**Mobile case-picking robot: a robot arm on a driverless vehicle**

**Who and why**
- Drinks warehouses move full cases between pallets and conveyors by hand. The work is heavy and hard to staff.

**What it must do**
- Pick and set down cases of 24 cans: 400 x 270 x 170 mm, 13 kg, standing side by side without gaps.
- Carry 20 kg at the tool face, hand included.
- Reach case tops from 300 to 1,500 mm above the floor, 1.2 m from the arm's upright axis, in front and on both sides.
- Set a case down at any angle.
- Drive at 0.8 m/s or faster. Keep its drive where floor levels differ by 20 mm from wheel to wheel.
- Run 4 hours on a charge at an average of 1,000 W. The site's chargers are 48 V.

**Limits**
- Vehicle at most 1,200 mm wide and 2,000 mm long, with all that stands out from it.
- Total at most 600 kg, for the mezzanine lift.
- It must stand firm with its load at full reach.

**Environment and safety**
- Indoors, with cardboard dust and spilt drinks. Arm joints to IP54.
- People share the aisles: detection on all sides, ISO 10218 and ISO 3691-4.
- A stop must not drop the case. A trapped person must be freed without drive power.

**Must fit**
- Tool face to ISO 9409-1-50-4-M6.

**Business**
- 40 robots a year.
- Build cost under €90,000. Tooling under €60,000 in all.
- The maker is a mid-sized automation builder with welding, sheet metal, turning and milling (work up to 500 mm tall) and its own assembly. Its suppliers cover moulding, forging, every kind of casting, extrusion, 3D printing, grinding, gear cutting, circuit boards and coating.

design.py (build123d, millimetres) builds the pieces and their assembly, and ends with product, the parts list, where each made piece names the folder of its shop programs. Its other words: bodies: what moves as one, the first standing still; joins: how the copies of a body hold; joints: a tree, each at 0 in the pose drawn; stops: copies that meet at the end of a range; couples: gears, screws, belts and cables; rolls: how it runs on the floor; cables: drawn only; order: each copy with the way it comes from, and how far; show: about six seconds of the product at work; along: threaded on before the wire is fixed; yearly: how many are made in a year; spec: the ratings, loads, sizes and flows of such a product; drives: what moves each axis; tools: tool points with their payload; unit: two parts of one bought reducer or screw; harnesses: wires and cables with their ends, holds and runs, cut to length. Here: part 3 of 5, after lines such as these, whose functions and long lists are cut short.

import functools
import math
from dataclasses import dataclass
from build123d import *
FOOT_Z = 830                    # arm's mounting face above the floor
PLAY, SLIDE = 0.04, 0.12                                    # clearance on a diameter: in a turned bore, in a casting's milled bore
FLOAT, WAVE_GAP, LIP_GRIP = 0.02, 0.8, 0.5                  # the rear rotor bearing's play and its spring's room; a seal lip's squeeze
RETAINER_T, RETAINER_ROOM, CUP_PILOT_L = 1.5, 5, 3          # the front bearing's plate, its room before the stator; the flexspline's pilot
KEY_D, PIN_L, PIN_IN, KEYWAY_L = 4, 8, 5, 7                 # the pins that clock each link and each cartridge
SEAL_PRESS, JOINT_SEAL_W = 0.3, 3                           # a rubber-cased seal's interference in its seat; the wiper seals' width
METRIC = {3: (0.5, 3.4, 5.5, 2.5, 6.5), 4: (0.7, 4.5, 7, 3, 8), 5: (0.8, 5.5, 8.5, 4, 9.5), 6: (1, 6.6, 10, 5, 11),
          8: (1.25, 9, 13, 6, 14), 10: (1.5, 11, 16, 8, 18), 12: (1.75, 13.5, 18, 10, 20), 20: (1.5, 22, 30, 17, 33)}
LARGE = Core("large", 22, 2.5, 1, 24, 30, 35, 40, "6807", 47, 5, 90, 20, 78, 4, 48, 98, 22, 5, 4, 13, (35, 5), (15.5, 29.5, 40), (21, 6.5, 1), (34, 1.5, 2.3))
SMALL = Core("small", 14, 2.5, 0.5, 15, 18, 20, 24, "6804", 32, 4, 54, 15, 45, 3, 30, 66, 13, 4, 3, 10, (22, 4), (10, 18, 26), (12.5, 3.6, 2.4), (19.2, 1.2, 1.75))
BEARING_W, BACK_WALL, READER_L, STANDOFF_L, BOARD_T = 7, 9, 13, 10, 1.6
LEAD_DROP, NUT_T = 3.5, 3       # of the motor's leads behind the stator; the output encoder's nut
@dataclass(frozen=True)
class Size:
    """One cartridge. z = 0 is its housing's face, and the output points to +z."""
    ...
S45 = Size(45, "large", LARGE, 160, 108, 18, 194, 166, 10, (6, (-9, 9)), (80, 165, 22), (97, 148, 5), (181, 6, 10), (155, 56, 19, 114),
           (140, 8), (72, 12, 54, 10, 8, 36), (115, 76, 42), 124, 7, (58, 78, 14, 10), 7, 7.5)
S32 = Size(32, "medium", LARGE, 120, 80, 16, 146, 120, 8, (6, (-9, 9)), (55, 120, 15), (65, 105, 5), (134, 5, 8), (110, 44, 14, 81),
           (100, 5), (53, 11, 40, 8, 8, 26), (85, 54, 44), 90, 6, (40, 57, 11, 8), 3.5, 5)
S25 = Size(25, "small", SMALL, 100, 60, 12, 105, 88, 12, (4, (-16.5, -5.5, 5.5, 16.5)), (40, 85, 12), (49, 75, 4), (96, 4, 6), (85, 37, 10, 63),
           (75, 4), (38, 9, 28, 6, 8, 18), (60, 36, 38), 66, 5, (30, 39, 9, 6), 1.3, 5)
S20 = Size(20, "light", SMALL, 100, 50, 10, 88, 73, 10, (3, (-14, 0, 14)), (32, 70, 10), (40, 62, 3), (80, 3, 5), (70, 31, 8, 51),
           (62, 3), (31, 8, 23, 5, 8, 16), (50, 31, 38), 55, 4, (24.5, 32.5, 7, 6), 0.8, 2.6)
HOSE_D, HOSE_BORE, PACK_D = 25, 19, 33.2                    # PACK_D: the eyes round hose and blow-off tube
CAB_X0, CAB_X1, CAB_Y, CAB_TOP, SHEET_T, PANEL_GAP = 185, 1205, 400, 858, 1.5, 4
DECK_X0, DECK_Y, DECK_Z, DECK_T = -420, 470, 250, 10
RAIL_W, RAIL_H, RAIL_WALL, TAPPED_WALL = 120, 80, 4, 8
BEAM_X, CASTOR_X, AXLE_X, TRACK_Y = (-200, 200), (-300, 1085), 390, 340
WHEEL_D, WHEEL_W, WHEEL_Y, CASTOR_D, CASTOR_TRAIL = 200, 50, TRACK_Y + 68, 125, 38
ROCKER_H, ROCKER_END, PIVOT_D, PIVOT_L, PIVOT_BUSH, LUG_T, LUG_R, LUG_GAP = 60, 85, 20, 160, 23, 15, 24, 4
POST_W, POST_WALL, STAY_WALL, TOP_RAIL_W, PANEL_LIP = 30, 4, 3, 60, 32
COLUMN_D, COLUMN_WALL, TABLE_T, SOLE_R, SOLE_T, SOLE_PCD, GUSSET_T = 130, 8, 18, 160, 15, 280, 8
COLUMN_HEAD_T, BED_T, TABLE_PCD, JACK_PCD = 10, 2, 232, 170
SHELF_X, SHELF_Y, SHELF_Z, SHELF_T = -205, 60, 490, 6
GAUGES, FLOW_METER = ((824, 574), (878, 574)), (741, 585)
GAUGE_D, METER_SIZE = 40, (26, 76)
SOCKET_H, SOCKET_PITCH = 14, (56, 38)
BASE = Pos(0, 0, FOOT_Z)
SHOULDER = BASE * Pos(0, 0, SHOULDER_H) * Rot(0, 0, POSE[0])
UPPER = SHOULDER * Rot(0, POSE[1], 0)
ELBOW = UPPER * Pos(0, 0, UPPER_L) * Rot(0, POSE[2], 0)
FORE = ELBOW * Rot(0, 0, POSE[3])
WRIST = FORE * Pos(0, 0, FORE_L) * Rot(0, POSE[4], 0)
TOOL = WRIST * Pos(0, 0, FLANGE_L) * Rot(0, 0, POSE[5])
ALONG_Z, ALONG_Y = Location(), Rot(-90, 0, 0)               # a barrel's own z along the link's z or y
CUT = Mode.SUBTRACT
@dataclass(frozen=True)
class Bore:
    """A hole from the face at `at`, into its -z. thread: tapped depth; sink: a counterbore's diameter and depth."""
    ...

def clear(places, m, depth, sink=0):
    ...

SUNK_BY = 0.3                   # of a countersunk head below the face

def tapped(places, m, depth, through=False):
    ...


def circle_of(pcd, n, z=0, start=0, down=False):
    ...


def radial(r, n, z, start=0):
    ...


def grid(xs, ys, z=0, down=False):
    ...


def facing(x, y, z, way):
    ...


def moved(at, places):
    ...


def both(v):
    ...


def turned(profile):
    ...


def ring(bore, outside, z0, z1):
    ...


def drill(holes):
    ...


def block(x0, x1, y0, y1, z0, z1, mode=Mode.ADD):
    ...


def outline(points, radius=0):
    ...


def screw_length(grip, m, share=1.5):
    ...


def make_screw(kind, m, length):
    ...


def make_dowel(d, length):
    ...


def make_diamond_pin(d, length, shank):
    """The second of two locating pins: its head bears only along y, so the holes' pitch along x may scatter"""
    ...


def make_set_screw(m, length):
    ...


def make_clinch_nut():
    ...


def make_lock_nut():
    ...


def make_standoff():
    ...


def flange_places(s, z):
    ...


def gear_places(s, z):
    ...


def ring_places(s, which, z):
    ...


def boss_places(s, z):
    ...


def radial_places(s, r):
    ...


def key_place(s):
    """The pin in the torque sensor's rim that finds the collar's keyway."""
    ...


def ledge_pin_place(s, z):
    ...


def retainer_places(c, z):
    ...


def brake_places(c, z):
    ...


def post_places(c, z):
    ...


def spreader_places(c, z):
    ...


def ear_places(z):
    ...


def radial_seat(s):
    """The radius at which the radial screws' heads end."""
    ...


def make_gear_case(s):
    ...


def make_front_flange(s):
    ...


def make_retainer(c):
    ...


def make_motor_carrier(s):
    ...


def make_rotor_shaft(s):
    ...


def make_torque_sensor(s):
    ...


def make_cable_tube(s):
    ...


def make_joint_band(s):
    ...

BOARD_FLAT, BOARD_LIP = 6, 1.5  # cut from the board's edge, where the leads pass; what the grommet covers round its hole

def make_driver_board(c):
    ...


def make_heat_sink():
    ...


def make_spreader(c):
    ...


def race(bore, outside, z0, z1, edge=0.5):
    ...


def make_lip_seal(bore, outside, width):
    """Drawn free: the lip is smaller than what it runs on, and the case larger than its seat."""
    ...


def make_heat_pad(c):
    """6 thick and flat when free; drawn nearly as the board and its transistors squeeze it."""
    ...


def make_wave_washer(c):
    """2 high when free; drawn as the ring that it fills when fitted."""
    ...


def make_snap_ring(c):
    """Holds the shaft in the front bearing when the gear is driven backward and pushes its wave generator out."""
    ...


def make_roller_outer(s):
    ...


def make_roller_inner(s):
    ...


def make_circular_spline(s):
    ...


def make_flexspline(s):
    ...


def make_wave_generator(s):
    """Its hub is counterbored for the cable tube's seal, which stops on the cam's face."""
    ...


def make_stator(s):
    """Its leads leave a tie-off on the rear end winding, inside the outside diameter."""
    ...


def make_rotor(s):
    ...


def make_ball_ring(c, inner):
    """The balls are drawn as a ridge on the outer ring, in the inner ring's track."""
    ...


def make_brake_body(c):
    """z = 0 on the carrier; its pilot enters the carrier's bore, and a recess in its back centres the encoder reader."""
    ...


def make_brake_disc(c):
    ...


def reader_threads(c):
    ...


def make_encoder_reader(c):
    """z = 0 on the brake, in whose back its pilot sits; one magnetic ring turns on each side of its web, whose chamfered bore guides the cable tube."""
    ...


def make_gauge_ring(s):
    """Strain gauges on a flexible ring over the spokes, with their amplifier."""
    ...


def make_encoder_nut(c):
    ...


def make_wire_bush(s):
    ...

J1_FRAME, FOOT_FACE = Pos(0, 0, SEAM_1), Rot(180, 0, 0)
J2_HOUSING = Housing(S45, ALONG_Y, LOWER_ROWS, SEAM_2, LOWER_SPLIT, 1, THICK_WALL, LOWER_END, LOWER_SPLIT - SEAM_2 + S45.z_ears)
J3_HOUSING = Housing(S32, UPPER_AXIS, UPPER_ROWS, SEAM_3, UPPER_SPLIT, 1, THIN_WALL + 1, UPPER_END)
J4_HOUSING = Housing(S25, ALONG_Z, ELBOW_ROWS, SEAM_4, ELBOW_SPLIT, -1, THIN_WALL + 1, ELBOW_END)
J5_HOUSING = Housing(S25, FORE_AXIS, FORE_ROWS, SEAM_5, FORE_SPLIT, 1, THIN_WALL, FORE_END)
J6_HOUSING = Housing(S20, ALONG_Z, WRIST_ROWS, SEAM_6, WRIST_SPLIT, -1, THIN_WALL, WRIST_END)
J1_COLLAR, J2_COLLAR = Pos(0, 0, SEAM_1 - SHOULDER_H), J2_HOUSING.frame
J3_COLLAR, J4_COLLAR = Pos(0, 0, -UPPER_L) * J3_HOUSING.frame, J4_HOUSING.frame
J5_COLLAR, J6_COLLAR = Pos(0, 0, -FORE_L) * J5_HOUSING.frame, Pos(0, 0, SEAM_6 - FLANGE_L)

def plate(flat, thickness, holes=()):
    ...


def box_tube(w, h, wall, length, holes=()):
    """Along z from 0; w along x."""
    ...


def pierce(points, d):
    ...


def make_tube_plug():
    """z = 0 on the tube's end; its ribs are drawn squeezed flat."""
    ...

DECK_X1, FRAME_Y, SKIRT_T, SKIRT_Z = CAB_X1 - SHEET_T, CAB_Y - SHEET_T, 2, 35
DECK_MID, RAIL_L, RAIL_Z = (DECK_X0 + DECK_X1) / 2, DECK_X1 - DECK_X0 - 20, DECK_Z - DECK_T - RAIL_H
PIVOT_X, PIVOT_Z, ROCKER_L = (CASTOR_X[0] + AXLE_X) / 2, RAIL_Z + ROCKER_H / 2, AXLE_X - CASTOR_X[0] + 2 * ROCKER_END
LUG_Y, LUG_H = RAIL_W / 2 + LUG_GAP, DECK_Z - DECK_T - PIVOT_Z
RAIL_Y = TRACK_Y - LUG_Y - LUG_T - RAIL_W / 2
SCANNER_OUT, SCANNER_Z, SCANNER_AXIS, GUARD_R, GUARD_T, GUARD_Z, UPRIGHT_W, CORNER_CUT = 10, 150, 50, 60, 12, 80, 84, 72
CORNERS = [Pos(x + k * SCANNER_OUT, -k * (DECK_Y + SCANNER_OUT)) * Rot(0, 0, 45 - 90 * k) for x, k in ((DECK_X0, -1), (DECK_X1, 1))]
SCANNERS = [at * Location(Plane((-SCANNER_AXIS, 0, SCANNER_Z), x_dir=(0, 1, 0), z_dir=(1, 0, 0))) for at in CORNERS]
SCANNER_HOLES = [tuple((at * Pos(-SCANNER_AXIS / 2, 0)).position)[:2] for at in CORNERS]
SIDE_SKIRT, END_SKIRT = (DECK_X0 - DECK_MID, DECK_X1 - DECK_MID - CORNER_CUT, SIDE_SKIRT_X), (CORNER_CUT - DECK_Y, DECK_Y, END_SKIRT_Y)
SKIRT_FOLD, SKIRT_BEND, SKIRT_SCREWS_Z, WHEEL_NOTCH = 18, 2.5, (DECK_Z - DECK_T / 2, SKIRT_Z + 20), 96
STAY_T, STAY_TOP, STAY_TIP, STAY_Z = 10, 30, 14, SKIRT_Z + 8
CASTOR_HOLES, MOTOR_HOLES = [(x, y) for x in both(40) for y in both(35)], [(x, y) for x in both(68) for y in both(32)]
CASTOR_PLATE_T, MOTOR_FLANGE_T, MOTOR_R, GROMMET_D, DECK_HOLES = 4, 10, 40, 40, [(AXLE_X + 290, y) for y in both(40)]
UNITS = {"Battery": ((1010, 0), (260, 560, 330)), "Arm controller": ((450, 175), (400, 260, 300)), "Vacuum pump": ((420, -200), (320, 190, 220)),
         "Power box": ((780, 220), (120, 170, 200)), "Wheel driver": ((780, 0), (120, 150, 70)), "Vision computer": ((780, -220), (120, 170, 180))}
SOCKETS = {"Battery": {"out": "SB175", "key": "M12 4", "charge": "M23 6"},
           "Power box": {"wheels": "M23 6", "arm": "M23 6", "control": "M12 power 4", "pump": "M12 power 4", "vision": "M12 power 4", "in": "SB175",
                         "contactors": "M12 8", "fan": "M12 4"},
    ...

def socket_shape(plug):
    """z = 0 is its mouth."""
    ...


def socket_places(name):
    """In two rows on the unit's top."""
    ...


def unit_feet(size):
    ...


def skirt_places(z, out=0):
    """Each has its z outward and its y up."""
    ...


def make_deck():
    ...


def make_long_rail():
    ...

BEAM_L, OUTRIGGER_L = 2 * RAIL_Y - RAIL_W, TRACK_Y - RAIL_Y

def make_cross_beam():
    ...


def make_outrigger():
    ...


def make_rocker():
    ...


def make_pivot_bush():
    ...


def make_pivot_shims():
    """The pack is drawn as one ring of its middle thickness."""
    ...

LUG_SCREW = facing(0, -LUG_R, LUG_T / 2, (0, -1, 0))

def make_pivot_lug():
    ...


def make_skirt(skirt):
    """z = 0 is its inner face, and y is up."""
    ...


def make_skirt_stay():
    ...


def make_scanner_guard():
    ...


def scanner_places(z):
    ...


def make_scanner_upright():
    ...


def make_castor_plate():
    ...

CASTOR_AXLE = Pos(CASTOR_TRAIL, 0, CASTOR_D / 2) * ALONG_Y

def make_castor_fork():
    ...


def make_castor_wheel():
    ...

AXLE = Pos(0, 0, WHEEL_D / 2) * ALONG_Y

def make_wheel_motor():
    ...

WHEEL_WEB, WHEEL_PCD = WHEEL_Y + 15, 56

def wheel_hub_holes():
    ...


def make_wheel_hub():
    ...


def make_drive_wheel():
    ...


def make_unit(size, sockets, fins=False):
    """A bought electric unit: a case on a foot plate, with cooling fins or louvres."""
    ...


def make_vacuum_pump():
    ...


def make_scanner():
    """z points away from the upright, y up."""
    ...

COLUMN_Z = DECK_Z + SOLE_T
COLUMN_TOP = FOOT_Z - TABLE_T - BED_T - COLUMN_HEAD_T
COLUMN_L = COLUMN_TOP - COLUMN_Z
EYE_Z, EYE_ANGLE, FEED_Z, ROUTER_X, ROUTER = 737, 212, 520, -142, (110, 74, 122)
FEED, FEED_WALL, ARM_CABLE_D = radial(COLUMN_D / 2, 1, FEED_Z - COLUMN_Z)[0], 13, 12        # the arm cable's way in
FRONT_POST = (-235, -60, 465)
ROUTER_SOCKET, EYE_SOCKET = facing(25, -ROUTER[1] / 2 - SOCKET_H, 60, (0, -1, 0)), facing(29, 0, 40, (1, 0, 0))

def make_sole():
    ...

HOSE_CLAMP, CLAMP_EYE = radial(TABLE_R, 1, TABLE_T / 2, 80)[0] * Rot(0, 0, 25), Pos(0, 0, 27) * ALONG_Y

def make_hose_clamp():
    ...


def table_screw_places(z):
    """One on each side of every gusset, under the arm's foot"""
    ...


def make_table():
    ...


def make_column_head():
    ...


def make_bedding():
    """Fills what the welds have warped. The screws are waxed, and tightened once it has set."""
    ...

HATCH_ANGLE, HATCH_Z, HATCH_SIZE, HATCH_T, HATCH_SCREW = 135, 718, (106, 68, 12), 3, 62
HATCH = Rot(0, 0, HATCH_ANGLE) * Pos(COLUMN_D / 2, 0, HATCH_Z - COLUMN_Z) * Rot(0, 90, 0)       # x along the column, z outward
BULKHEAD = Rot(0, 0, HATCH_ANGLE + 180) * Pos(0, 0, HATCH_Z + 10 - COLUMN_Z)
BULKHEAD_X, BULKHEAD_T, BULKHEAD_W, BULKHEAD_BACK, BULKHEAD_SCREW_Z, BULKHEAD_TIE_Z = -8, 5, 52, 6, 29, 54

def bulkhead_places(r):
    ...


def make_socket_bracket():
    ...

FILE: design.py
def make_foot_socket():
    """z = 0 on the shelf's underside; its mouth is toward +z."""
    with BuildPart() as socket:
        add([Pos(0, 0, SOCKET_H) * socket_shape("M23"), turned([(0, -14), (10, -14, 0.8), (10, 0), (0, 0)])])
    return socket.part


def column_holes():
    return [*tapped(radial(COLUMN_D / 2, 1, EYE_Z - COLUMN_Z, EYE_ANGLE), 8, COLUMN_WALL + 1, True),
            *tapped([*moved(HATCH, grid(both(HATCH_SCREW), [0])), *moved(BULKHEAD, bulkhead_places(COLUMN_D / 2))], 5, COLUMN_WALL + 1, True)]


def make_column():
    with BuildPart() as column:
        add(ring(COLUMN_D - 2 * COLUMN_WALL, COLUMN_D, 0, COLUMN_L))
        with BuildSketch(Plane(HATCH)):
            RectangleRounded(*HATCH_SIZE)
        extrude(amount=3 * COLUMN_WALL, both=True, mode=CUT)
        drill([*column_holes(), Bore(FEED, GROMMET_D, FEED_WALL)])
    return column.part


def make_hatch_cover():
    """z = 0 on the column's face."""
    long, wide, corner = HATCH_SIZE
    with BuildPart() as cover:
        add(Pos(0, 0, -COLUMN_D / 2) * Rot(0, 90, 0) * ring(COLUMN_D, COLUMN_D + 2 * HATCH_T, -long, long))
        with BuildSketch():
            RectangleRounded(2 * HATCH_SCREW + 18, wide + 8, corner)
        extrude(amount=20, both=True, mode=Mode.INTERSECT)
        drill(clear(grid(both(HATCH_SCREW), [0], HATCH_T), 5, HATCH_T + 1))
    return cover.part


def gusset_flat():
    with BuildSketch() as flat:
        add(outline([(12, 0), (72, 0), (72, 10), (10, 135), (0, 135), (0, 12)]))
        add(outline([(14, 18), (52, 18), (14, 94)], 5), mode=CUT)
    return flat.sketch


def make_gusset():
    return plate(gusset_flat(), GUSSET_T)


def shelf_flat():
    with BuildSketch() as flat:
        with Locations(((SHELF_X - 40) / 2, 0)):
            RectangleRounded(-SHELF_X - 40, 2 * SHELF_Y, 5)
        Circle(COLUMN_D / 2 + 0.05, mode=CUT)
    return flat.sketch


def shelf_holes():
    return tapped([Pos(ROUTER_X + x, y, SHELF_T) for x, y in unit_feet(ROUTER)], 6, SHELF_T, True)


def make_shelf():
    return plate(shelf_flat(), SHELF_T, shelf_holes())


def make_front_post():
    return box_tube(POST_W, POST_W, STAY_WALL, FRONT_POST[2] - DECK_Z)


def make_eye_camera():
    return turned([(0, -8), (4, -8, 0.5), (4, 0), (12, 0), (12, 18), (29, 24), (29, 62, 8), (14, 62), (12, 68), (0, 70)])


# ---------------------------------------------------------------- cabinet
CAB_MID, FRAME_TOP = (CAB_X0 + CAB_X1) / 2, CAB_TOP - SHEET_T
FRAME_L, POST_L, CROSS_RAIL_L = CAB_X1 - CAB_X0 - 2 * SHEET_T, FRAME_TOP - POST_W - DECK_Z, 2 * (FRAME_Y - TOP_RAIL_W)
POST_X = [CAB_MID + k * (FRAME_L - TOP_RAIL_W) / 2 for k in (-1, 0, 1)]
PANEL_L = (CAB_X1 - CAB_X0 - PANEL_GAP) / 2
PANEL_X = [CAB_MID + k * (PANEL_L + PANEL_GAP) / 2 for k in both(1)]
PANEL_SCREW_X, PANEL_SCREW_Z, PANEL_BEND, PANEL_FOOT = (POST_X[1] - POST_X[0]) / 2, DECK_Z + 40, 2, DECK_Z + 1
POST_HOLE_X = POST_X[1] - PANEL_X[0] - PANEL_SCREW_X
LIP_SCREWS_X, LIP_SCREW_IN, LID_SCREWS_X, LID_SCREW_IN = both(180), 18, (-470, 0, 470), 46
END_SCREWS_Z, END_SCREW_Y = (DECK_Z + 70, CAB_TOP - 90), FRAME_Y - POST_W / 2
PANEL_HOLE, LID_SEAM, SEAM_SCREW_Y, PANEL_STUDS = 5.2, 2, 20, ((988, 570), (1024, 570))
STOP_AT, KEY_AT, CHARGE_AT = (250, 770), (150, 770), (60, 770)
RELEASE_AT, SELECTOR_AT = (250, 680), (150, 680)                            # the brake release
FRONT_STOPS = [(y, 800) for y in both(340)]                                 # one within reach from each flank
FAN_AT, FAN_W, FAN_T, FAN_PITCH = (-270, 700), 120, 25, 105
FAN_SCREWS = [(x, y) for x in both(FAN_PITCH / 2) for y in both(FAN_PITCH / 2)]
FRONT_GROMMETS = [(-130, 560), (260, 320)]
# glands: place, thread, and the bore that they close to
REAR_GLANDS = [((-270, 790), 20, 8), ((-150, 800), 20, 8)]
FRONT_GLANDS = [((170, 780), 50, PACK_D), ((110, 790), 20, 6.2), ((0, FEED_Z), 40, ARM_CABLE_D - 0.2)]


def post_holes():
    return tapped([*(facing(x, -POST_W / 2, PANEL_SCREW_Z - DECK_Z, (0, -1, 0)) for x in both(POST_HOLE_X)),
                   *(facing(k * TOP_RAIL_W / 2, 0, z - DECK_Z, (k, 0, 0)) for k in both(1) for z in END_SCREWS_Z)], 4, POST_WALL, True)


def make_post():
    return box_tube(TOP_RAIL_W, POST_W, POST_WALL, POST_L, post_holes())


def top_rail_holes():
    at = lambda x, inset: facing(inset - SHEET_T - TOP_RAIL_W / 2, POST_W / 2, FRAME_L / 2 + x, (0, 1, 0))
    return tapped([*(at(p - CAB_MID + x, LIP_SCREW_IN) for p in PANEL_X for x in LIP_SCREWS_X), *(at(x, LID_SCREW_IN) for x in LID_SCREWS_X)], 4, POST_WALL, True)


def make_top_rail():
    return box_tube(TOP_RAIL_W, POST_W, POST_WALL, FRAME_L, top_rail_holes())


def cross_rail_holes():
    return tapped([facing(0, -POST_W / 2, CROSS_RAIL_L / 2 + y, (0, -1, 0)) for y in both(SEAM_SCREW_Y)], 4, STAY_WALL, True)


def make_cross_rail():
    return box_tube(POST_W, POST_W, STAY_WALL, CROSS_RAIL_L, cross_rail_holes())


def panel_openings(gauges):
    """In the panel's x and z."""
    with BuildSketch() as openings:
        with Locations([(x, PANEL_SCREW_Z) for x in both(PANEL_SCREW_X)]):
            Circle(PANEL_HOLE / 2)
        if gauges:
            with Locations([(x - PANEL_X[1], z) for x, z in GAUGES]):
                Circle(GAUGE_D / 2 + 0.2)
            with Locations([(x - PANEL_X[1], z) for x, z in PANEL_STUDS]):
                Circle(PANEL_HOLE / 2)
            with Locations((FLOW_METER[0] - PANEL_X[1], FLOW_METER[1])):
                RectangleRounded(METER_SIZE[0] + 0.4, METER_SIZE[1] + 0.4, 1)
    return openings.sketch


def make_side_panel(gauges=False):
    """The outer face is y = 0; the lip folds over the top rail."""
    with BuildPart() as panel:
        with BuildSketch(Plane.YZ):
            for inset, mode in ((0, Mode.ADD), (SHEET_T, CUT)):
                with Locations((100, 0)):
                    RectangleRounded(200 - 2 * inset, 2 * (CAB_TOP - inset), PANEL_BEND + SHEET_T - inset, mode=mode)
            with Locations((0, PANEL_FOOT)):
                Rectangle(PANEL_LIP, CAB_TOP, align=Align.MIN, mode=Mode.INTERSECT)
        extrude(amount=PANEL_L / 2, both=True)
        extrude(Plane.XZ * panel_openings(gauges), SHEET_T, dir=(0, 1, 0), mode=CUT)
        drill([Bore(at, PANEL_HOLE, SHEET_T) for at in grid(LIP_SCREWS_X, [LIP_SCREW_IN], CAB_TOP)])
    return panel.part


LID_HOLES = [*((x, CAB_Y - LID_SCREW_IN) for x in LID_SCREWS_X), *((x - CAB_MID, SEAM_SCREW_Y) for x in POST_X)]


def lid_flat():
    """One of the two halves; their seam lies along y = 0."""
    with BuildSketch() as flat:
        with Locations((0, LID_SEAM / 2)):
            RectangleRounded(CAB_X1 - CAB_X0, CAB_Y - PANEL_LIP - 0.5 - LID_SEAM / 2, 2, align=(Align.CENTER, Align.MIN))
        pierce(LID_HOLES, PANEL_HOLE)
    return flat.sketch


def make_lid():
    return plate(lid_flat(), SHEET_T)


def end_panel_flat(rear):
    """In the vehicle's y and z."""
    with BuildSketch() as flat:
        with Locations((0, (PANEL_FOOT + FRAME_TOP - 0.3) / 2)):
            RectangleRounded(2 * FRAME_Y - 0.6, FRAME_TOP - 0.3 - PANEL_FOOT, 3)
        pierce([(y, z) for y in both(END_SCREW_Y) for z in END_SCREWS_Z], PANEL_HOLE)
        for spot, d, _ in REAR_GLANDS if rear else FRONT_GLANDS:
            pierce([spot], d + 0.4)
        pierce([STOP_AT, KEY_AT, CHARGE_AT, RELEASE_AT, SELECTOR_AT] if rear else FRONT_STOPS, 22.4)
        if not rear:
            pierce(FRONT_GROMMETS, GROMMET_D)
            with Locations(FAN_AT):
                pierce(FAN_SCREWS, 4.5)
                for z in range(-45, 46, 9):
                    with Locations((0, z)):
                        SlotOverall(2 * round(math.sqrt(57 ** 2 - z * z)), 6, mode=CUT)
        with Locations([(y, z) for y in both(85) for z in range(320, 440, 18)]):        # vents
            SlotOverall(140, 6, mode=CUT)
    return flat.sketch


def make_end_panel(rear):
    return plate(end_panel_flat(rear), SHEET_T)


def make_grommet(wall, hole=GROMMET_D, bore=GROMMET_D - 4, lip=3):
    r = hole / 2
    return turned([(bore / 2, -2, 0.8), (r + lip, -2, 1), (r + lip, 0), (r, 0), (r, wall), (r + lip, wall), (r + lip, wall + 2, 1), (bore / 2, wall + 2, 0.8)])


def make_gland(d, bore):
    """z = 0 on the panel's face."""
    with BuildPart() as gland:
        add(turned([(bore / 2, -9, 1), (d / 2, -9, 0.8), (d / 2, 0), (d / 2 + 1, 0), (d / 2 + 1, 18, 3), (bore / 2, 18, 1)]))
        with BuildSketch():
            RegularPolygon(d / 2 + 2, 6, major_radius=False)
            Circle(d / 2, mode=CUT)
        extrude(amount=11)
    return gland.part


def make_gauge():
    """z = 0 on the panel's face."""
    r = GAUGE_D / 2
    return turned([(0, 4), (r - 1, 4), (r - 1, 6), (r + 3, 6, 1), (r + 3, 0), (r, 0), (r, -26), (4, -26), (4, -38), (0, -38)])


def make_panel_nut(d):
    with BuildPart() as nut:
        with BuildSketch(Plane.XY.offset(-SHEET_T)):
            RegularPolygon(d / 2 + 4, 8, major_radius=False)
            Circle(d / 2, mode=CUT)
        extrude(amount=-6)
    return nut.part


def make_flow_meter():
    wide, high = METER_SIZE
    with BuildPart() as meter:
        with BuildSketch():
            RectangleRounded(wide + 6, high + 8, 4)
        extrude(amount=5)
        with BuildSketch(Plane.XY.offset(5)):
            SlotOverall(high - 16, 15, rotation=90)
        extrude(amount=-2, mode=CUT)
        add(Pos(0, -20) * turned([(0, 3), (8, 3), (8, 16, 1.5), (0, 16)]))          # the needle valve's knob
        with BuildSketch():
            RectangleRounded(wide, high, 2)
        extrude(amount=-30)
        block(-5, 5, -high / 2 - 0.7, high / 2 + 0.7, -SHEET_T - 2, -SHEET_T - 0.05)
        with Locations([(0, y, -10.5) for y in both(high / 2 - 2.2)]):
            Box(wide, 2, 20, mode=CUT)
    return meter.part

def make_fan():
    """Frame, struts, motor and inner guard; the impeller is left out."""
    with BuildPart() as fan:
        with BuildSketch():
            RectangleRounded(FAN_W, FAN_W, 6)
            Circle(FAN_W / 2 - 2, mode=CUT)
            Circle(22)
            pierce(FAN_SCREWS, 4.5)
        extrude(amount=FAN_T)
        with BuildSketch():
            for turn in both(45):
                Rectangle(FAN_W, 5, rotation=turn)
        extrude(amount=3)
        with BuildSketch(Plane.XY.offset(FAN_T)):
            with GridLocations(0, 8, 1, 13):
                Rectangle(FAN_W, 2)
        extrude(amount=-2)
    return fan.part


def make_key_switch():
    with BuildPart() as switch:
        add(turned([(0, 10), (14.5, 10, 2), (14.5, 0), (11, 0), (11, -42), (0, -42)]))
        block(-1, 1, -5, 5, 4, 10, CUT)
    return switch.part


def make_release_button():
    """The button lies below its guard ring."""
    return turned([(0, 11), (11.5, 11), (11.5, 15), (14.5, 15, 1), (14.5, 0), (11, 0), (11, -42), (0, -42)])


def make_joint_selector():
    with BuildPart() as switch:
        add(turned([(0, 10), (14.5, 10, 2), (14.5, 0), (11, 0), (11, -42), (0, -42)]))
        block(-3, 3, -12, 12, 10, 24)
    return switch.part


def make_charge_socket():
    return turned([(0, 4), (10, 4), (10, 14), (13, 14, 1), (13, 3), (15, 3), (15, 0), (11, 0), (11, -42), (0, -42)])


def make_stop_button():
    return turned([(0, 32), (20, 32, 5), (20, 20), (10, 18), (10, 10), (15, 10), (15, 0), (11, 0), (11, -42), (0, -42)])


# ---------------------------------------------------------------- the list of pieces and their places
PIECES, MAKERS, PLACES, BODIES, JOINS = {}, {}, {}, {"vehicle": []}, []
UP, DOWN = (0, 0, 1), (0, 0, -1)
ALU, CAST, BENT_ALU, STEEL, SHEET = "aluminium 6061-T6", "aluminium A356", "aluminium 5052-H32", "mild steel S235", "steel DC01"
NAVY, SILVER, BLACK, GREY, PALE = "#343a48 paint", "#c9cbce paint", "#0c0d10 paint", "#8b9096 paint", "#d9d9d7 paint"


def point(at, *p):
    return [round(v, 3) for v in (at * Pos(*p)).position]


def way(at, direction):
    return [round(v, 6) for v in (at * Pos(*direction)).position - at.position]


def made(name, material, finish, maker, *args, **more):
    PIECES[name] = {"folder": name.lower().replace(" ", "_"), "material": material, "finish": finish, **more}
    MAKERS[name] = functools.partial(maker, *args)
    return name


def bought(name, what, finish, grams, maker, *args, **more):
    PIECES[name] = {"bought": what, "finish": finish, **({"grams": grams} if grams else {}), **more}
    MAKERS[name] = functools.partial(maker, *args)
    return name


def thread(male, d, z0, z1, pitch=0):
    return {"male": male, "d": d, "pitch": pitch or METRIC[d][0], "from": [0, 0, z0], "to": [0, 0, z1]}


def threads_of(holes):
    return [{"male": False, "d": h.d, "pitch": h.pitch, "from": point(h.at, 0, 0, 0), "to": point(h.at, 0, 0, -h.thread)} for h in holes]


def copy(name, at, body):
    PLACES.setdefault(name, []).append(at)
    BODIES.setdefault(body, []).append(label := f"{name}-{len(PLACES[name])}")
    return label


class Bench:
    """The steps of one sub-assembly. Places and directions are in its frame."""

    def __init__(self, name, frame=Location(), body="vehicle"):
        self.name, self.frame, self.body, self.steps = name, frame, body, []

    def step(self, labels, come, travel, then=None):
        how = {"in_place": come} if isinstance(come, str) else {"from": way(self.frame, come), "travel": travel}
        if then:
            how = {"path": [[travel * v for v in how["from"]], way(self.frame, then)]}
        self.steps.append({"put": labels, **(how if any("put" in s for s in self.steps) else {})})

    def put(self, name, at=Location(), come=UP, travel=80, body=None, then=None, **joins):
        """joins: kind=the copy, or copies, that it is joined to."""
        label = copy(name, self.frame * at, body or self.body)
        self.step([label], come, travel, then)
        JOINS.extend([label, other, kind] for kind, to in joins.items() for other in ([to] if isinstance(to, str) else to))
        return label

    def unit(self, parts, come=UP, travel=80, then=None):
        """Parts (name, place, body) that go in at one step."""
        labels = [copy(name, self.frame * at, body) for name, at, body in parts]
        self.step(labels, come, travel, then)
        return labels

    def mount(self, other, come=UP, travel=120):
        self.steps.append({"group": other.name, "steps": other.steps})
        self.step(["@" + other.name], come, travel)

    def screw(self, places, m, length, kind="ISO4762", body=None, then=None, finish="blackened steel"):
        """then: the sideways move by which a screw gets under what overhangs it."""
        title = {"ISO4762": "Cap screw", "ISO7380": "Button screw", "ISO10642": "Sunk screw"}[kind]
        name = bought(f"{title} M{m}x{length}", f"{kind} M{m}x{length}", finish, 0, make_screw, kind, m, length)
        by_way = {}
        for at in places:
            by_way.setdefault(tuple(way(at, UP)), []).append(copy(name, self.frame * at, body or self.body))
        for come, labels in by_way.items():
            self.step(labels, come, length + 5, then)
        return labels[-1]

    def dowel(self, at, d, length, depth, **joins):
        """Driven `depth` into the face at `at`."""
        return self.put(bought(f"Dowel {d}x{length}", f"ISO2338 {d}x{length}", "steel", 0, make_dowel, d, length), at * Pos(0, 0, -depth), way(at, UP), length + 5, **joins)

    def diamond_pin(self, at, d, length, depth, **joins):
        name = bought(f"Diamond pin {d}x{length}", f"diamond locating pin {d} x {length}, shank m6 x {depth}, head {d - PLAY:g}", "steel", 0, make_diamond_pin, d, length, depth)
        return self.put(name, at * Pos(0, 0, -depth), way(at, UP), length + 5, **joins)

    def clinch(self, places, sheet):
        for at in places:
            self.put(bought("Clinch nut", "CLINCH M5", "zinc steel", 0, make_clinch_nut), at, way(at, UP), 10, press=sheet)

    def plug(self, at, tube):
        self.put(bought("Tube plug", "ribbed end plug for square tube 30 x 30 x 3", "grey plastic", 5, make_tube_plug, material="LDPE"), at, way(at, UP), 20, press=tube)


@dataclass(frozen=True)
class Axis6:
    """One axis of the arm: the body that houses its cartridge, the body on its output, and its ratings."""
    name: str
    size: Size
    frame: Location
    housed: str
    output: str
    collar: Location
    travel: tuple               # the controller's limits, from the upright arm
    speed: int


# The bare arm's J1, J4, J5 and J6 turn 360 each way and its J3 160. On this robot the hose pack is always strapped on, and the
# controller keeps them to what it follows; J6's 215 degrees set a rectangular case down at any angle.
AXES = J1, J2, J3, J4, J5, J6 = (
    Axis6("J1", S45, BASE * J1_FRAME, "vehicle", "shoulder", SHOULDER * J1_COLLAR, (55, 320), 100),
    Axis6("J2", S45, UPPER * J2_HOUSING.frame, "upper arm", "shoulder", SHOULDER * J2_COLLAR, both(125), 80),
    Axis6("J3", S32, UPPER * J3_HOUSING.frame, "upper arm", "elbow", ELBOW * J3_COLLAR, (15, 160), 100),
    Axis6("J4", S25, ELBOW * J4_HOUSING.frame, "elbow", "forearm", FORE * J4_COLLAR, both(45), 180),
    Axis6("J5", S25, FORE * J5_HOUSING.frame, "forearm", "wrist", WRIST * J5_COLLAR, (-25, 110), 180),
    Axis6("J6", S20, WRIST * J6_HOUSING.frame, "wrist", "hand", TOOL * J6_COLLAR, (-290, -75), 180))
# by size: the motor's lasting torque, and the joint's rated (motor x ratio x 0.75, or the gear's own limit) and peak torque, N m
TORQUES = {45: (6.0, 720, 1147), 32: (3.2, 280, 459), 25: (1.2, 87, 204), 20: (0.64, 48, 107)}
# by size, grams: stator, rotor, wave generator, flexspline, circular spline, inner and outer roller ring
GRAMS = {45: (1150, 480, 900, 430, 1100, 1050, 1550), 32: (820, 240, 330, 190, 420, 400, 600),
         25: (380, 110, 150, 80, 180, 160, 230), 20: (250, 60, 80, 45, 100, 90, 130)}
WIRED = {}                      # by axis, the copies that its wires end on


def cartridge(a):
    """Motor, gear, output bearing, brake and encoder reader, built on the bench."""
    s, c, k, rotor = a.size, a.size.core, a.size.name, a.name + " rotor"
    grams, here = GRAMS[k], Location()
    motor = f"frameless servo motor {s.motor[0]} x {s.motor[2]}, 48 V, {TORQUES[k][0]} N m"
    gear = f"strain wave reducer component set, size {k}, {s.ratio}:1, hollow"
    roller = "sealed crossed roller bearing {} x {} x {} with mounting holes".format(*s.ring)      # the two small sizes are made to order
    brake = f"spring-applied brake {c.brake_d} x {c.brake_l}, 48 V, {s.brake_nm} N m"
    balls = f"BEARING {c.bearing}" if c is SMALL else f"sealed ball bearing {c.bearing}, {c.journal} x {c.bearing_d} x {BEARING_W}"
    balls += ", C3 clearance"       # both rings of the front bearing are pressed
    heavy = c is LARGE

    def ball_bearing(bench, z, come):
        return bench.unit([(bought(f"Bearing {c.bearing} {side} ring", balls, "steel", heavy * g, make_ball_ring, c, side == "inner"), Pos(0, 0, z), body)
                           for side, g, body in (("inner", 9, rotor), ("outer", 20, a.housed))], come)

    bench = Bench(a.name + " cartridge", a.frame, a.housed)
    carrier = bench.put(made(f"Motor carrier {k}", ALU, "aluminium", make_motor_carrier, s))
    bench.put(bought(f"Wave washer {c.name}", f"bearing preload wave washer {c.bearing_d}", "blackened steel", 1, make_wave_washer, c, material="spring steel"),
              Pos(0, 0, s.z_wall - BEARING_W - WAVE_GAP))
    rear_ring, _ = ball_bearing(bench, s.z_wall - BEARING_W, UP)      # its outer ring floats on the wave washer
    stator = bench.put(bought(f"Stator {k}", motor, "copper", grams[0], make_stator, s), glue=carrier)

    spindle = Bench(a.name + " spindle", a.frame, rotor)
    shaft = spindle.put(made(f"Rotor shaft {k}", "alloy steel 42CrMo4", "steel", make_rotor_shaft, s))
    magnets = spindle.put(bought(f"Rotor {k}", motor, "blackened steel", grams[1], make_rotor, s), press=shaft)
    bench.mount(spindle)

    front = Bench(a.name + " front flange", a.frame, a.housed)
    flange = front.put(made(f"Front flange {k}", ALU, "aluminium", make_front_flange, s))
    front_ring, fixed_ring = ball_bearing(front, s.z_front, DOWN)
    JOINS.append([fixed_ring, flange, "press"])
    front.put(made(f"Bearing retainer {c.name}", SHEET, "zinc steel", make_retainer, c), Pos(0, 0, s.z_front - RETAINER_T), DOWN)
    front.screw(retainer_places(c, s.z_front - RETAINER_T), 3, screw_length(RETAINER_T, 3), "ISO7380")
    bench.mount(front)
    bench.put(bought(f"Snap ring {c.name}", f"snap ring for shafts SW {c.journal}", "blackened steel", 0, make_snap_ring, c, material="spring steel"),
              Pos(0, 0, s.z_snap), body=rotor, snap=shaft)
    bench.put(bought(f"Shaft seal {c.name}", f"radial shaft seal {c.journal} x {c.bearing_d} x {c.seal_w}", "black rubber", 3 + 4 * heavy,
                     make_lip_seal, c.journal, c.bearing_d, c.seal_w, material="rubber NBR"), Pos(0, 0, s.z_gear - c.seal_w), press=flange)

    cam = bench.put(bought(f"Wave generator {k}", gear, "steel", grams[2], make_wave_generator, s), body=rotor)
    bench.put(bought(f"Tube seal {c.name}", "radial shaft seal {} x {} x {}".format(c.tube, *c.tube_seal), "black rubber", 2 + 3 * heavy,
                     make_lip_seal, c.tube, *c.tube_seal, material="rubber NBR"), Pos(0, 0, s.z_spline), body=rotor, press=cam)      # keeps the gear's grease from brake and encoders
    cup, _ = bench.unit([(bought(f"Flexspline {k}", gear, "steel", grams[3], make_flexspline, s,
                                 threads=threads_of(tapped(boss_places(s, s.z_boss), s.boss[3], s.boss[1]))), a.frame.inverse() * a.collar, a.output),
                         (bought(f"Circular spline {k}", gear, "blackened steel", grams[4], make_circular_spline, s), here, a.housed)])
    bench.put(made(f"Gear case {k}", ALU, "aluminium", make_gear_case, s))
    bench.screw(gear_places(s, s.z_can - s.plate), s.gear_holes[1], screw_length(2 * s.plate + s.gear[2], s.gear_holes[1]))
    m = s.ring_holes[2]
    bench.unit([(bought(f"Roller inner ring {k}", roller, "steel", grams[5], make_roller_inner, s,
                        threads=threads_of(tapped(ring_places(s, 0, s.z_ring), m, s.ring[2]))), a.frame.inverse() * a.collar, a.output),
                (bought(f"Roller outer ring {k}", roller, "steel", grams[6], make_roller_outer, s), here, a.housed)])
    bench.screw(ring_places(s, 1, s.z_ring - m - 0.4), m, screw_length(s.ring[2] - m - 0.4, m))

    coil, disc = bench.unit([(bought(f"Brake body {s.grade}", brake, "blackened steel", 620 if heavy else 170, make_brake_body, c), Pos(0, 0, s.z_back), a.housed),
                             (bought(f"Brake disc {s.grade}", brake, "steel", 80 if heavy else 20, make_brake_disc, c), Pos(0, 0, s.z_back), rotor)], DOWN)
    JOINS.extend([part, shaft, "press"] for part in (rear_ring, front_ring, cam, disc))
    bench.put(bought(f"Motor encoder ring {c.name}", f"magnetic encoder ring {c.end} x {c.disc_d} x 4", "blackened steel", 10 + 20 * heavy, race, c.end, c.disc_d, 0, 4),
              Pos(0, 0, s.z_brake - 5), DOWN, body=rotor, press=shaft)
    reader = bench.put(bought(f"Encoder reader {c.name}", f"dual absolute encoder reader {c.brake_d} in a piloted aluminium case with guide bush, 20 bit, multi-turn without battery, 3.3 V",
                              "aluminium", 25 + 55 * heavy, make_encoder_reader, c, threads=threads_of(reader_threads(c))), Pos(0, 0, s.z_brake), DOWN)
    heads = s.z_reader + c.brake_m + 1
    bench.screw(brake_places(c, heads), c.brake_m, screw_length(s.z_back - heads, c.brake_m))
    post = bought("Standoff", f"hexagon standoff M3 x {STANDOFF_L}, male and female", "brass", 2, make_standoff,
                  threads=[thread(True, 3, 0, -6), thread(False, 3, STANDOFF_L, STANDOFF_L - 7)])
    bench.unit([(post, at, a.housed) for at in post_places(c, s.z_reader)], DOWN, 20)
    WIRED[a.name] = {"stator": stator, "rotor": magnets, "brake": coil, "reader": reader, "cam": cam, "cup": cup}
    return bench


def fit_drive(link, a, housing):
    """The cartridge goes into its housing from the front, then the torque sensor; heat plate and board go on from the rear.
    With these and the encoder nut off, sensor and cartridge come out again."""
    s, c, k = a.size, a.size.core, a.size.name
    bench = Bench(link.name, a.frame, a.housed)
    bench.steps = link.steps
    bench.dowel(ledge_pin_place(s, s.z_ledge), c.cap_m, PIN_L, PIN_IN, press=housing)
    bench.mount(cartridge(a), UP, 20 - s.z_board)
    bench.screw(flange_places(s, s.z_case), s.flange[1], screw_length(s.flange[2], s.flange[1]))
    bench.put(bought(f"Joint seal {k}", f"wiper seal {s.rim} x {s.seal_seat} x {JOINT_SEAL_W} with a steel insert", "black rubber", round(s.rim / 20),
                     make_lip_seal, s.rim, s.seal_seat, JOINT_SEAL_W, material="rubber NBR"), Pos(0, 0, -JOINT_SEAL_W), press=housing)

    output = Bench(a.name + " output", a.collar, a.output)
    sensor = output.put(made(f"Torque sensor {k}", "aluminium 7075-T6", "aluminium", make_torque_sensor, s))
    tube = output.put(made(f"Cable tube {k}", ALU, "aluminium", make_cable_tube, s), come=DOWN, press=sensor)
    output.dowel(key_place(s), KEY_D, PIN_L, PIN_IN, press=sensor)
    gauges = output.put(bought(f"Gauge ring {k}", f"strain gauge bridge with amplifier on a flexible ring {2 * s.window[1]:.0f}, 3.3 V", "#b8742a plastic", 6, make_gauge_ring, s),
                        Rot(0, 0, 90), glue=sensor)
    bush = output.put(bought(f"Wire bush {s.grade}", f"split rubber cable bush {s.bundle} for a {c.tube} tube", "black rubber", 2, make_wire_bush, s, material="rubber NBR"),
                      Pos(0, 0, s.z_top), press=tube)
    bench.frame = a.collar
    bench.mount(output, UP, 20 - s.z_board)
    bench.screw(ring_places(s, 0, s.z_top), s.ring_holes[2], screw_length(s.z_top - s.z_ring, s.ring_holes[2]), body=a.output)
    bench.screw(boss_places(s, s.z_top), s.boss[3], s.hub_screw, body=a.output)
    bench.put(bought(f"Output encoder ring {c.name}", f"magnetic encoder ring {c.tube_seat} x {c.disc_d} x 4", "blackened steel", 35 if c is LARGE else 12,
                     race, c.tube_seat, c.disc_d, 0, 4, 0.2), Pos(0, 0, s.z_nut), DOWN, 150, a.output)
    bench.put(bought(f"Encoder nut {c.name}", f"thin nut M{c.tube_seat} x {c.tube_pitch}", "brass", 4 if c is LARGE else 2, make_encoder_nut, c,
                     threads=[thread(False, c.tube_seat, 0, -NUT_T, c.tube_pitch)]), Pos(0, 0, s.z_nut), DOWN, 150, a.output)
    bench.frame = a.frame
    if s is S45:        # both plates are laid on thermal paste
        sink = bench.put(made("Heat sink", ALU, "aluminium", make_heat_sink), Pos(0, 0, s.z_sink), DOWN, 150)
        bench.screw(ear_places(s.z_sink), 6, 12, "ISO7380")
    else:
        sink = bench.put(made(f"Heat spreader {c.name}", ALU, "aluminium", make_spreader, c), Pos(0, 0, s.z_sink), DOWN, 150)
        bench.screw(spreader_places(c, s.z_sink + SUNK_BY), 3, 10, "ISO10642")
    x0, x1, wide = c.heat_pad
    bench.put(bought(f"Thermal pad {c.name}", f"soft self-adhesive thermal gap pad {x1 - x0:g} x {wide} x 6, 8 W/mK", "grey plastic", 0, make_heat_pad, c, material="silicone"),
              Pos(0, 0, s.z_sink), DOWN, 150, glue=sink)
    board = bench.put(made(f"Driver board {c.name}", "FR4", "green", make_driver_board, c), Pos(0, 0, s.z_board) * Rot(180, 0, 0), DOWN, 150)
    bench.screw(post_places(c, s.z_board - BOARD_T), 3, 6)
    grip = bench.put(bought(f"Board grommet {s.grade}", f"split strain relief grommet {c.board_hole} x {s.bundle}", "black rubber", 2, make_grommet, BOARD_T, c.board_hole, s.bundle,
                            BOARD_LIP, material="rubber NBR"), Pos(0, 0, s.z_board - BOARD_T), DOWN, 150, snap=board)
    WIRED[a.name].update(board=board, gauges=gauges, bush=bush, grip=grip)


def fasten_collar(bench, a):
    """Radial screws into the torque sensor's rim, and the band that covers them."""
    s = a.size
    for at in moved(a.collar, radial_places(s, radial_seat(s))):
        over_foot = a is J2 and way(at, UP)[2] < -0.8
        bench.screw([at], s.radial[0], screw_length(radial_seat(s) - s.rim / 2, s.radial[0]), "ISO10642", a.output, then=over_foot and way(SHOULDER, (0, 400, 0)))
    link = {"shoulder": "Shoulder-1", "elbow": "Elbow-1", "forearm": "Forearm collar-1", "wrist": "Wrist-1", "hand": "Tool flange-1"}[a.output]
    bench.put(made(f"Joint band {s.name}", "stainless spring steel 301", "chrome", make_joint_band, s, flexible=True), a.collar * Rot(0, 0, 180), "opened", body=a.output, glue=link)


def along_x(x, y, z):
    return Location(Plane((x, y, z), x_dir=(0, 1, 0), z_dir=(1, 0, 0)))


def pivot(side):
    """The middle of a rocker's pivot; z points outward, y up."""
    return Location(Plane((PIVOT_X, side * TRACK_Y, PIVOT_Z), x_dir=(-side, 0, 0), z_dir=(0, side, 0)))


def lug_places(side):
    return [pivot(side) * Pos(0, 0, z) for z in (-LUG_Y - LUG_T, LUG_Y)]


def build_chassis():
    bench = Bench("chassis")
    turned_round = lambda at, k: Pos(CAB_MID, 0, 0) * Rot(0, 0, 180 * k) * Pos(-CAB_MID, 0, 0) * at
    deck = bench.put(made("Deck", STEEL, BLACK, make_deck), Pos(0, 0, DECK_Z - DECK_T))
    rails = [bench.put(made("Long rail", STEEL, BLACK, make_long_rail), along_x(DECK_X0 + 10, y, RAIL_Z + RAIL_H / 2), DOWN, weld=deck) for y in both(RAIL_Y)]
    for x in (*BEAM_X, CASTOR_X[1]):
        bench.put(made("Cross beam", STEEL, BLACK, make_cross_beam), Pos(x, -BEAM_L / 2, RAIL_Z + RAIL_H / 2) * ALONG_Y, DOWN, 100, weld=[deck, *rails])
    for k, rail in zip(both(1), rails):
        bench.put(made("Outrigger", STEEL, BLACK, make_outrigger), Location(Plane((CASTOR_X[1], k * (RAIL_Y + RAIL_W / 2), RAIL_Z + RAIL_H / 2), x_dir=(-k, 0, 0), z_dir=(0, k, 0))),
                  DOWN, 100, weld=[deck, rail])
        for at, to in zip(lug_places(k), ([deck, rail], deck)):
            bench.put(made("Pivot lug", STEEL, BLACK, make_pivot_lug), at, DOWN, 100, weld=to)
    for corner, at in zip(CORNERS, SCANNERS):
        upright = bench.put(made("Scanner upright", STEEL, BLACK, make_scanner_upright), at * Pos(0, 0, -GUARD_T), DOWN, weld=deck)
        bench.put(made("Scanner guard", STEEL, BLACK, make_scanner_guard), corner * Pos(0, 0, GUARD_Z - GUARD_T), DOWN, weld=upright)
    for at in skirt_places(0):
        bench.put(made("Skirt stay", STEEL, BLACK, make_skirt_stay), at * Rot(0, 90, 0) * Pos(0, 0, -STAY_T / 2), DOWN, weld=deck)
    tops = []
    for k in (0, 1):
        posts = [bench.put(made("Post", STEEL, BLACK, make_post), turned_round(Pos(x, -END_SCREW_Y, DECK_Z), k), weld=deck) for x in POST_X]
        tops.append(bench.put(made("Top rail", STEEL, BLACK, make_top_rail),
                              turned_round(along_x(CAB_X0 + SHEET_T, TOP_RAIL_W / 2 - FRAME_Y, FRAME_TOP - POST_W / 2), k), weld=posts))
    for x in POST_X:
        bench.put(made("Cross rail", STEEL, BLACK, make_cross_rail), Pos(x, -CROSS_RAIL_L / 2, FRAME_TOP - POST_W / 2) * ALONG_Y, weld=tops)
    bench.put(made("Front post", STEEL, GREY, make_front_post), Pos(*FRONT_POST[:2], DECK_Z), weld=deck)
    return bench


def build_pedestal():
    bench = Bench("pedestal")
    sole = bench.put(made("Sole", STEEL, GREY, make_sole), Pos(0, 0, DECK_Z))
    column = bench.put(made("Column", STEEL, GREY, make_column), Pos(0, 0, COLUMN_Z), weld=sole)
    head = bench.put(made("Column head", STEEL, GREY, make_column_head), Pos(0, 0, COLUMN_TOP), weld=column)
    for angle in range(0, 360, 90):
        for z, k, end in ((COLUMN_Z, 1, sole), (COLUMN_TOP, -1, head)):
            bench.put(made("Gusset", STEEL, GREY, make_gusset), Rot(0, 0, angle) * Pos(COLUMN_D / 2, k * GUSSET_T / 2, z) * Rot(90 * k, 0, 0),
                      way(Rot(0, 0, angle), (1, 0, 0)), 120, weld=[column, end])
    bench.put(made("Shelf", STEEL, GREY, make_shelf), Pos(0, 0, SHELF_Z - SHELF_T), (-1, 0, 0), weld=column)
    return bench


FOOT_BRACKET = Pos(0, 0, COLUMN_Z) * BULKHEAD
FOOT_SOCKET = FOOT_BRACKET * Pos(BULKHEAD_X, 0, 0) * Rot(180, 0, 0)


def set_screw():
    return bought("Set screw M8x12", "ISO4026 M8x12", "blackened steel", 0, make_set_screw, 8, 12)


def fit_bulkhead(bench):
    unit = Bench("bulkhead")
    unit.put(made("Socket bracket", "PA12", "grey plastic", make_socket_bracket), FOOT_BRACKET)
    unit.put(bought("Foot socket", "M23 bulkhead socket, 12 crimp contacts, on an M20 x 1.5 stem", "chrome", 60, make_foot_socket, threads=[thread(True, 20, 0, -14)]), FOOT_SOCKET, DOWN, 20)
    unit.put(panel_nut("Gland nut M20", 20, 1.5), FOOT_SOCKET * Pos(0, 0, SHEET_T - BULKHEAD_T), UP, 10, then=way(FOOT_BRACKET, (-50, 0, 0)))
    bench.mount(unit)
    bench.screw([FOOT_BRACKET * at * Rot(180, 0, 0) for at in bulkhead_places(COLUMN_D / 2 - COLUMN_WALL - BULKHEAD_BACK + 0.5)], 5, 12, then=way(FOOT_BRACKET, (-130, 0, 0)))


def fit_table(bench):
    """Three jack screws level the faced table in its wet bedding."""
    bench.put(bought("Bedding", "steel-filled epoxy putty, trowelled on", "grey plastic", 170, make_bedding, material="resin"), Pos(0, 0, FOOT_Z - TABLE_T - BED_T), glue="Column head-1")
    bench.put(made("Table", STEEL, SILVER, make_table), Pos(0, 0, FOOT_Z - TABLE_T))
    bench.unit([(set_screw(), at, "vehicle") for at in circle_of(JACK_PCD, 3, COLUMN_TOP + COLUMN_HEAD_T + 12)], UP, 25)
    bench.screw(table_screw_places(FOOT_Z - SUNK_BY), 8, 30, "ISO10642")


CASTORS = [Pos(x, y, 0) for x in CASTOR_X for y in both(-TRACK_Y)]
ROCKERS = {"right rocker": 1, "left rocker": -1}
CASTOR_BODIES = (*ROCKERS, "vehicle", "vehicle")
IN_PANEL = {}                   # by its place in an end panel, each unit's copy and frame
WHEELS = {"right wheel": Pos(AXLE_X, 0, 0), "left wheel": Pos(AXLE_X, 0, 0) * Rot(0, 0, 180)}
END_SKIRTS = [Location(Plane((x, 0, 0), x_dir=(0, k, 0), z_dir=(k, 0, 0))) for x, k in ((DECK_X0, -1), (DECK_X1, 1))]
FRONT_PANEL, REAR_PANEL = Location(Plane.YZ.offset(CAB_X0)), Location(Plane.YZ.offset(DECK_X1))
EYE = radial(COLUMN_D / 2, 1, EYE_Z, EYE_ANGLE)[0]
UNIT_NAMES = {"Battery": ("lithium iron phosphate battery 48 V 100 Ah with 80 A fuse, protection board and thermistor", "#2a4a78 paint", 52000),
              "Arm controller": ("robot and safety controller 48 V, separate control and drive inputs, with braking shunt and brake release output", "#c4c6c8 paint", 13000),
              "Vacuum pump": ("vacuum pump 48 V 400 W on rubber mounts, with filter, flow orifice, 24 V change-over valve and exhaust relief silencer", "#6f7d86 paint", 14000),
              "Power box": ("power distribution box 48 V 100 A with fuses and two safety contactors", "#c4c6c8 paint", 3000),
              "Wheel driver": ("two-axis servo driver 48 V 2 x 15 A, 30 A peak, with safe torque off", "aluminium", 1200),
              "Vision computer": ("fanless vision computer 48 V 120 W", "aluminium", 4000)}


def fit_castor(bench, k):
    castor, at, on = f"swivel castor {CASTOR_D} polyurethane, 300 kg", CASTORS[k - 1], CASTOR_BODIES[k - 1]
    bench.unit([(bought("Castor plate", castor, "zinc steel", 500, make_castor_plate), at, on),
                (bought("Castor fork", castor, "zinc steel", 700, make_castor_fork), at, f"castor {k}"),
                (bought("Castor wheel", castor, "dark grey plastic", 800, make_castor_wheel), at * CASTOR_AXLE, f"castor wheel {k}")], DOWN)
    bench.screw([at * Pos(x, y, RAIL_Z - CASTOR_PLATE_T) * Rot(180, 0, 0) for x, y in CASTOR_HOLES], 8, 12)


def fit_rocker(bench, name, body):
    side, at, gearmotor = ROCKERS[name], WHEELS[body], "geared servo motor 48 V 500 W, 30:1, with brake and encoder"
    rocker = Bench(name, body=name)
    beam = rocker.put(made("Rocker", STEEL, BLACK, make_rocker), along_x(PIVOT_X - ROCKER_L / 2, side * TRACK_Y, PIVOT_Z))
    for k in both(1):
        rocker.put(bought("Pivot bush", f"flanged plain bearing {PIVOT_D} x {PIVOT_BUSH} x 11.5, PTFE on bronze", "brass", 12, make_pivot_bush),
                   facing(PIVOT_X, side * TRACK_Y + k * RAIL_W / 2, PIVOT_Z, (0, k, 0)), (0, k, 0), 20, press=beam)
    fit_castor(rocker, CASTOR_BODIES.index(name) + 1)
    wheel = Bench(body + " drive", at, body)
    wheel.unit([(bought("Wheel motor", gearmotor, "dark grey paint", 7500, make_wheel_motor), Location(), name),
                (bought("Wheel hub", gearmotor, "steel", 1000, make_wheel_hub, threads=threads_of(wheel_hub_holes())), AXLE, body)])
    wheel.put(bought("Drive wheel", f"drive wheel {WHEEL_D} x {WHEEL_W}, polyurethane on cast iron", "dark grey plastic", 4500, make_drive_wheel), AXLE, (0, 1, 0))
    wheel.screw(moved(AXLE, circle_of(WHEEL_PCD, 4, WHEEL_WEB + 12)), 8, 25)
    rocker.mount(wheel, DOWN)
    rocker.screw([at * Pos(x, TRACK_Y + y, RAIL_Z - MOTOR_FLANGE_T) * Rot(180, 0, 0) for x, y in MOTOR_HOLES], 8, 18)
    bench.mount(rocker, DOWN)
    shims = bought("Pivot shims", f"pack of shim rings DIN 988, {PIVOT_D} x {PIVOT_D + 8}, 0.5 to 3.5 in all", "steel", 5, make_pivot_shims)
    bench.unit([(shims, facing(PIVOT_X, side * TRACK_Y + k * LUG_Y, PIVOT_Z, (0, -k, 0)), "vehicle") for k in both(1)], DOWN, 60)
    bench.dowel(lug_places(side)[0], PIVOT_D, PIVOT_L, 0)
    bench.unit([(set_screw(), lug * LUG_SCREW * Pos(0, 0, PIVOT_D / 2 + 12 - LUG_R), "vehicle") for lug in lug_places(side)], DOWN, 20)


def panel_nut(name, d, pitch):
    return bought(name, f"ring nut M{d} x {pitch}", "black plastic", round(d / 7), make_panel_nut, d, threads=[thread(False, d, -SHEET_T, -SHEET_T - 6, pitch)])


def fit_in_panel(bench, rear, spot, d, pitch, nut, *unit):
    """A threaded unit from outside, and its nut from inside."""
    at = facing(CAB_X1 if rear else CAB_X0, *spot, (2 * rear - 1, 0, 0))
    label = bench.put(bought(*unit, threads=[thread(True, d, 0, -9 if unit[4] is make_gland else -42, pitch)]), at, way(at, UP), 50)
    bench.put(panel_nut(nut, d, pitch), at, way(at, DOWN), 45)
    IN_PANEL[spot] = label, at

def fit_vehicle(bench):
    bench.mount(build_chassis())
    bench.plug(Pos(*FRONT_POST), "Front post-1")
    for name, body in zip(ROCKERS, WHEELS):
        fit_rocker(bench, name, body)
    for k in (3, 4):
        fit_castor(bench, k)
    for x, y in (*DECK_HOLES, *SCANNER_HOLES):
        bench.put(bought("Deck grommet", f"rubber grommet {GROMMET_D} x {DECK_T}", "black rubber", 5, make_grommet, DECK_T, material="rubber"),
                  Pos(x, y, DECK_Z - DECK_T), snap="Deck-1")
    for k in both(1):
        bench.put(made("Side skirt", STEEL, BLACK, make_skirt, SIDE_SKIRT), Location(Plane((DECK_MID, k * DECK_Y, 0), x_dir=(-k, 0, 0), z_dir=(0, k, 0))), DOWN)
    for at in END_SKIRTS:
        bench.put(made("End skirt", STEEL, BLACK, make_skirt, END_SKIRT), at, DOWN)
    bench.screw([at for z in SKIRT_SCREWS_Z for at in skirt_places(z, SKIRT_T)], 5, 12, "ISO7380")
    for at in SCANNERS:
        bench.put(bought("Scanner", "safety laser scanner 275 degrees, 24 V 4 W", "yellow plastic", 450, make_scanner), at, way(at, UP), 120)
        bench.screw(moved(at, scanner_places(5)), 5, 16, "ISO7380")

    bench.mount(build_pedestal())
    for at in circle_of(SOLE_PCD, 8, COLUMN_Z, 22.5):
        bench.screw([at], 10, 25, then=way(at, (40, 0, 0)))
    bench.put(bought("Column grommet", f"split strain relief grommet {GROMMET_D} x {FEED_WALL} for {ARM_CABLE_D} mm", "black rubber", 22,
                     make_grommet, FEED_WALL, GROMMET_D, ARM_CABLE_D - 0.4, material="rubber"), facing(COLUMN_D / 2, 0, FEED_Z, (-1, 0, 0)), (1, 0, 0), 20, snap="Column-1")
    fit_bulkhead(bench)
    fit_table(bench)
    clamp = Pos(0, 0, FOOT_Z - TABLE_T) * HOSE_CLAMP
    bench.put(bought("Hose clamp", "hinged conduit clamp 33 on an M8 stud", "black plastic", 30, make_hose_clamp, threads=[thread(True, 8, 0, -12)]), clamp, way(clamp, UP), 20)
    bench.put(bought("Radio router", "industrial radio router, power over Ethernet, 10 W", "#77766c paint", 900, make_unit, ROUTER, [(ROUTER_SOCKET, "M12")]),
              Pos(ROUTER_X, 0, SHELF_Z), (-1, 0, 0))
    bench.screw([Pos(ROUTER_X + x, y, SHELF_Z + 4) for x, y in unit_feet(ROUTER)], 6, 10)
    bench.put(bought("Eye camera", "wide-angle camera on an M8 stud, 5 V 2 W", "black plastic", 180, make_eye_camera, threads=[thread(True, 8, 0, -8)]), EYE, way(EYE, UP))
    for name, ((x, y), size) in UNITS.items():
        shape = (make_vacuum_pump,) if name == "Vacuum pump" else (
            make_unit, size, [(at, SOCKETS[name][key]) for key, at in socket_places(name).items()], UNIT_NAMES[name][1] == "aluminium")
        bench.put(bought(name, *UNIT_NAMES[name], *shape), Pos(x, y, DECK_Z), UP, 650)
        bench.screw([Pos(x + u, y + v, DECK_Z + 4) for u, v in unit_feet(size)], 6, 12)

    for title, rear, at in (("Front panel", False, FRONT_PANEL), ("Rear panel", True, REAR_PANEL)):
        out = (2 * rear - 1, 0, 0)
        bench.put(made(title, SHEET, BLACK, make_end_panel, rear), at, out, 15)
        bench.screw([facing(CAB_X1 if rear else CAB_X0, y, z, out) for y in both(END_SCREW_Y) for z in END_SCREWS_Z], 4, 6, "ISO7380")
        for spot, d, bore in REAR_GLANDS if rear else FRONT_GLANDS:
            fit_in_panel(bench, rear, spot, d, 1.5, f"Gland nut M{d}", f"Gland M{d} for {bore:.0f}", f"split cable gland M{d} x 1.5 for {bore:.0f} mm", "black plastic", d, make_gland, d, bore)
    for y, z in FRONT_GROMMETS:
        bench.put(bought("Panel grommet", f"rubber grommet {GROMMET_D} x {SHEET_T}", "black rubber", 3, make_grommet, SHEET_T, material="rubber"),
                  FRONT_PANEL * Pos(y, z, 0), (-1, 0, 0), 20, snap="Front panel-1")
    fan = FRONT_PANEL * Pos(*FAN_AT, SHEET_T)
    bench.put(bought("Fan", "fan 120 x 25 with finger guard, 48 V 8 W", "black plastic", 180, make_fan), fan, (1, 0, 0), 60, then=(0, 0, 300))
    bench.screw([fan * facing(x, y, -SHEET_T, DOWN) for x, y in FAN_SCREWS], 4, 35, "ISO7380")
    bench.unit([(bought("Lock nut", "ISO10511 M4", "zinc steel", 0, make_lock_nut), fan * Pos(x, y, FAN_T), "vehicle") for x, y in FAN_SCREWS], (1, 0, 0), 40, (0, 0, 300))
    fit_in_panel(bench, True, CHARGE_AT, 22, 1, "Button nut", "Charge socket", "panel charging socket 22 mm with its lead, 58 V 20 A", "black plastic", 50, make_charge_socket)
    fit_in_panel(bench, True, KEY_AT, 22, 1, "Button nut", "Key switch", "key switch 22 mm, 48 V", "black plastic", 60, make_key_switch)
    fit_in_panel(bench, True, RELEASE_AT, 22, 1, "Button nut", "Release button", "guarded hold-to-run button 22 mm, two make contacts, 24 V", "black plastic", 50, make_release_button)
    fit_in_panel(bench, True, SELECTOR_AT, 22, 1, "Button nut", "Joint selector", "rotary switch 22 mm, off and six ways, 24 V", "black plastic", 60, make_joint_selector)
    for spot in (STOP_AT, *FRONT_STOPS):
        fit_in_panel(bench, spot is STOP_AT, spot, 22, 1, "Button nut",
                     "Stop button", "emergency stop button 22 mm, two break contacts, 24 V", "red plastic", 60, make_stop_button)
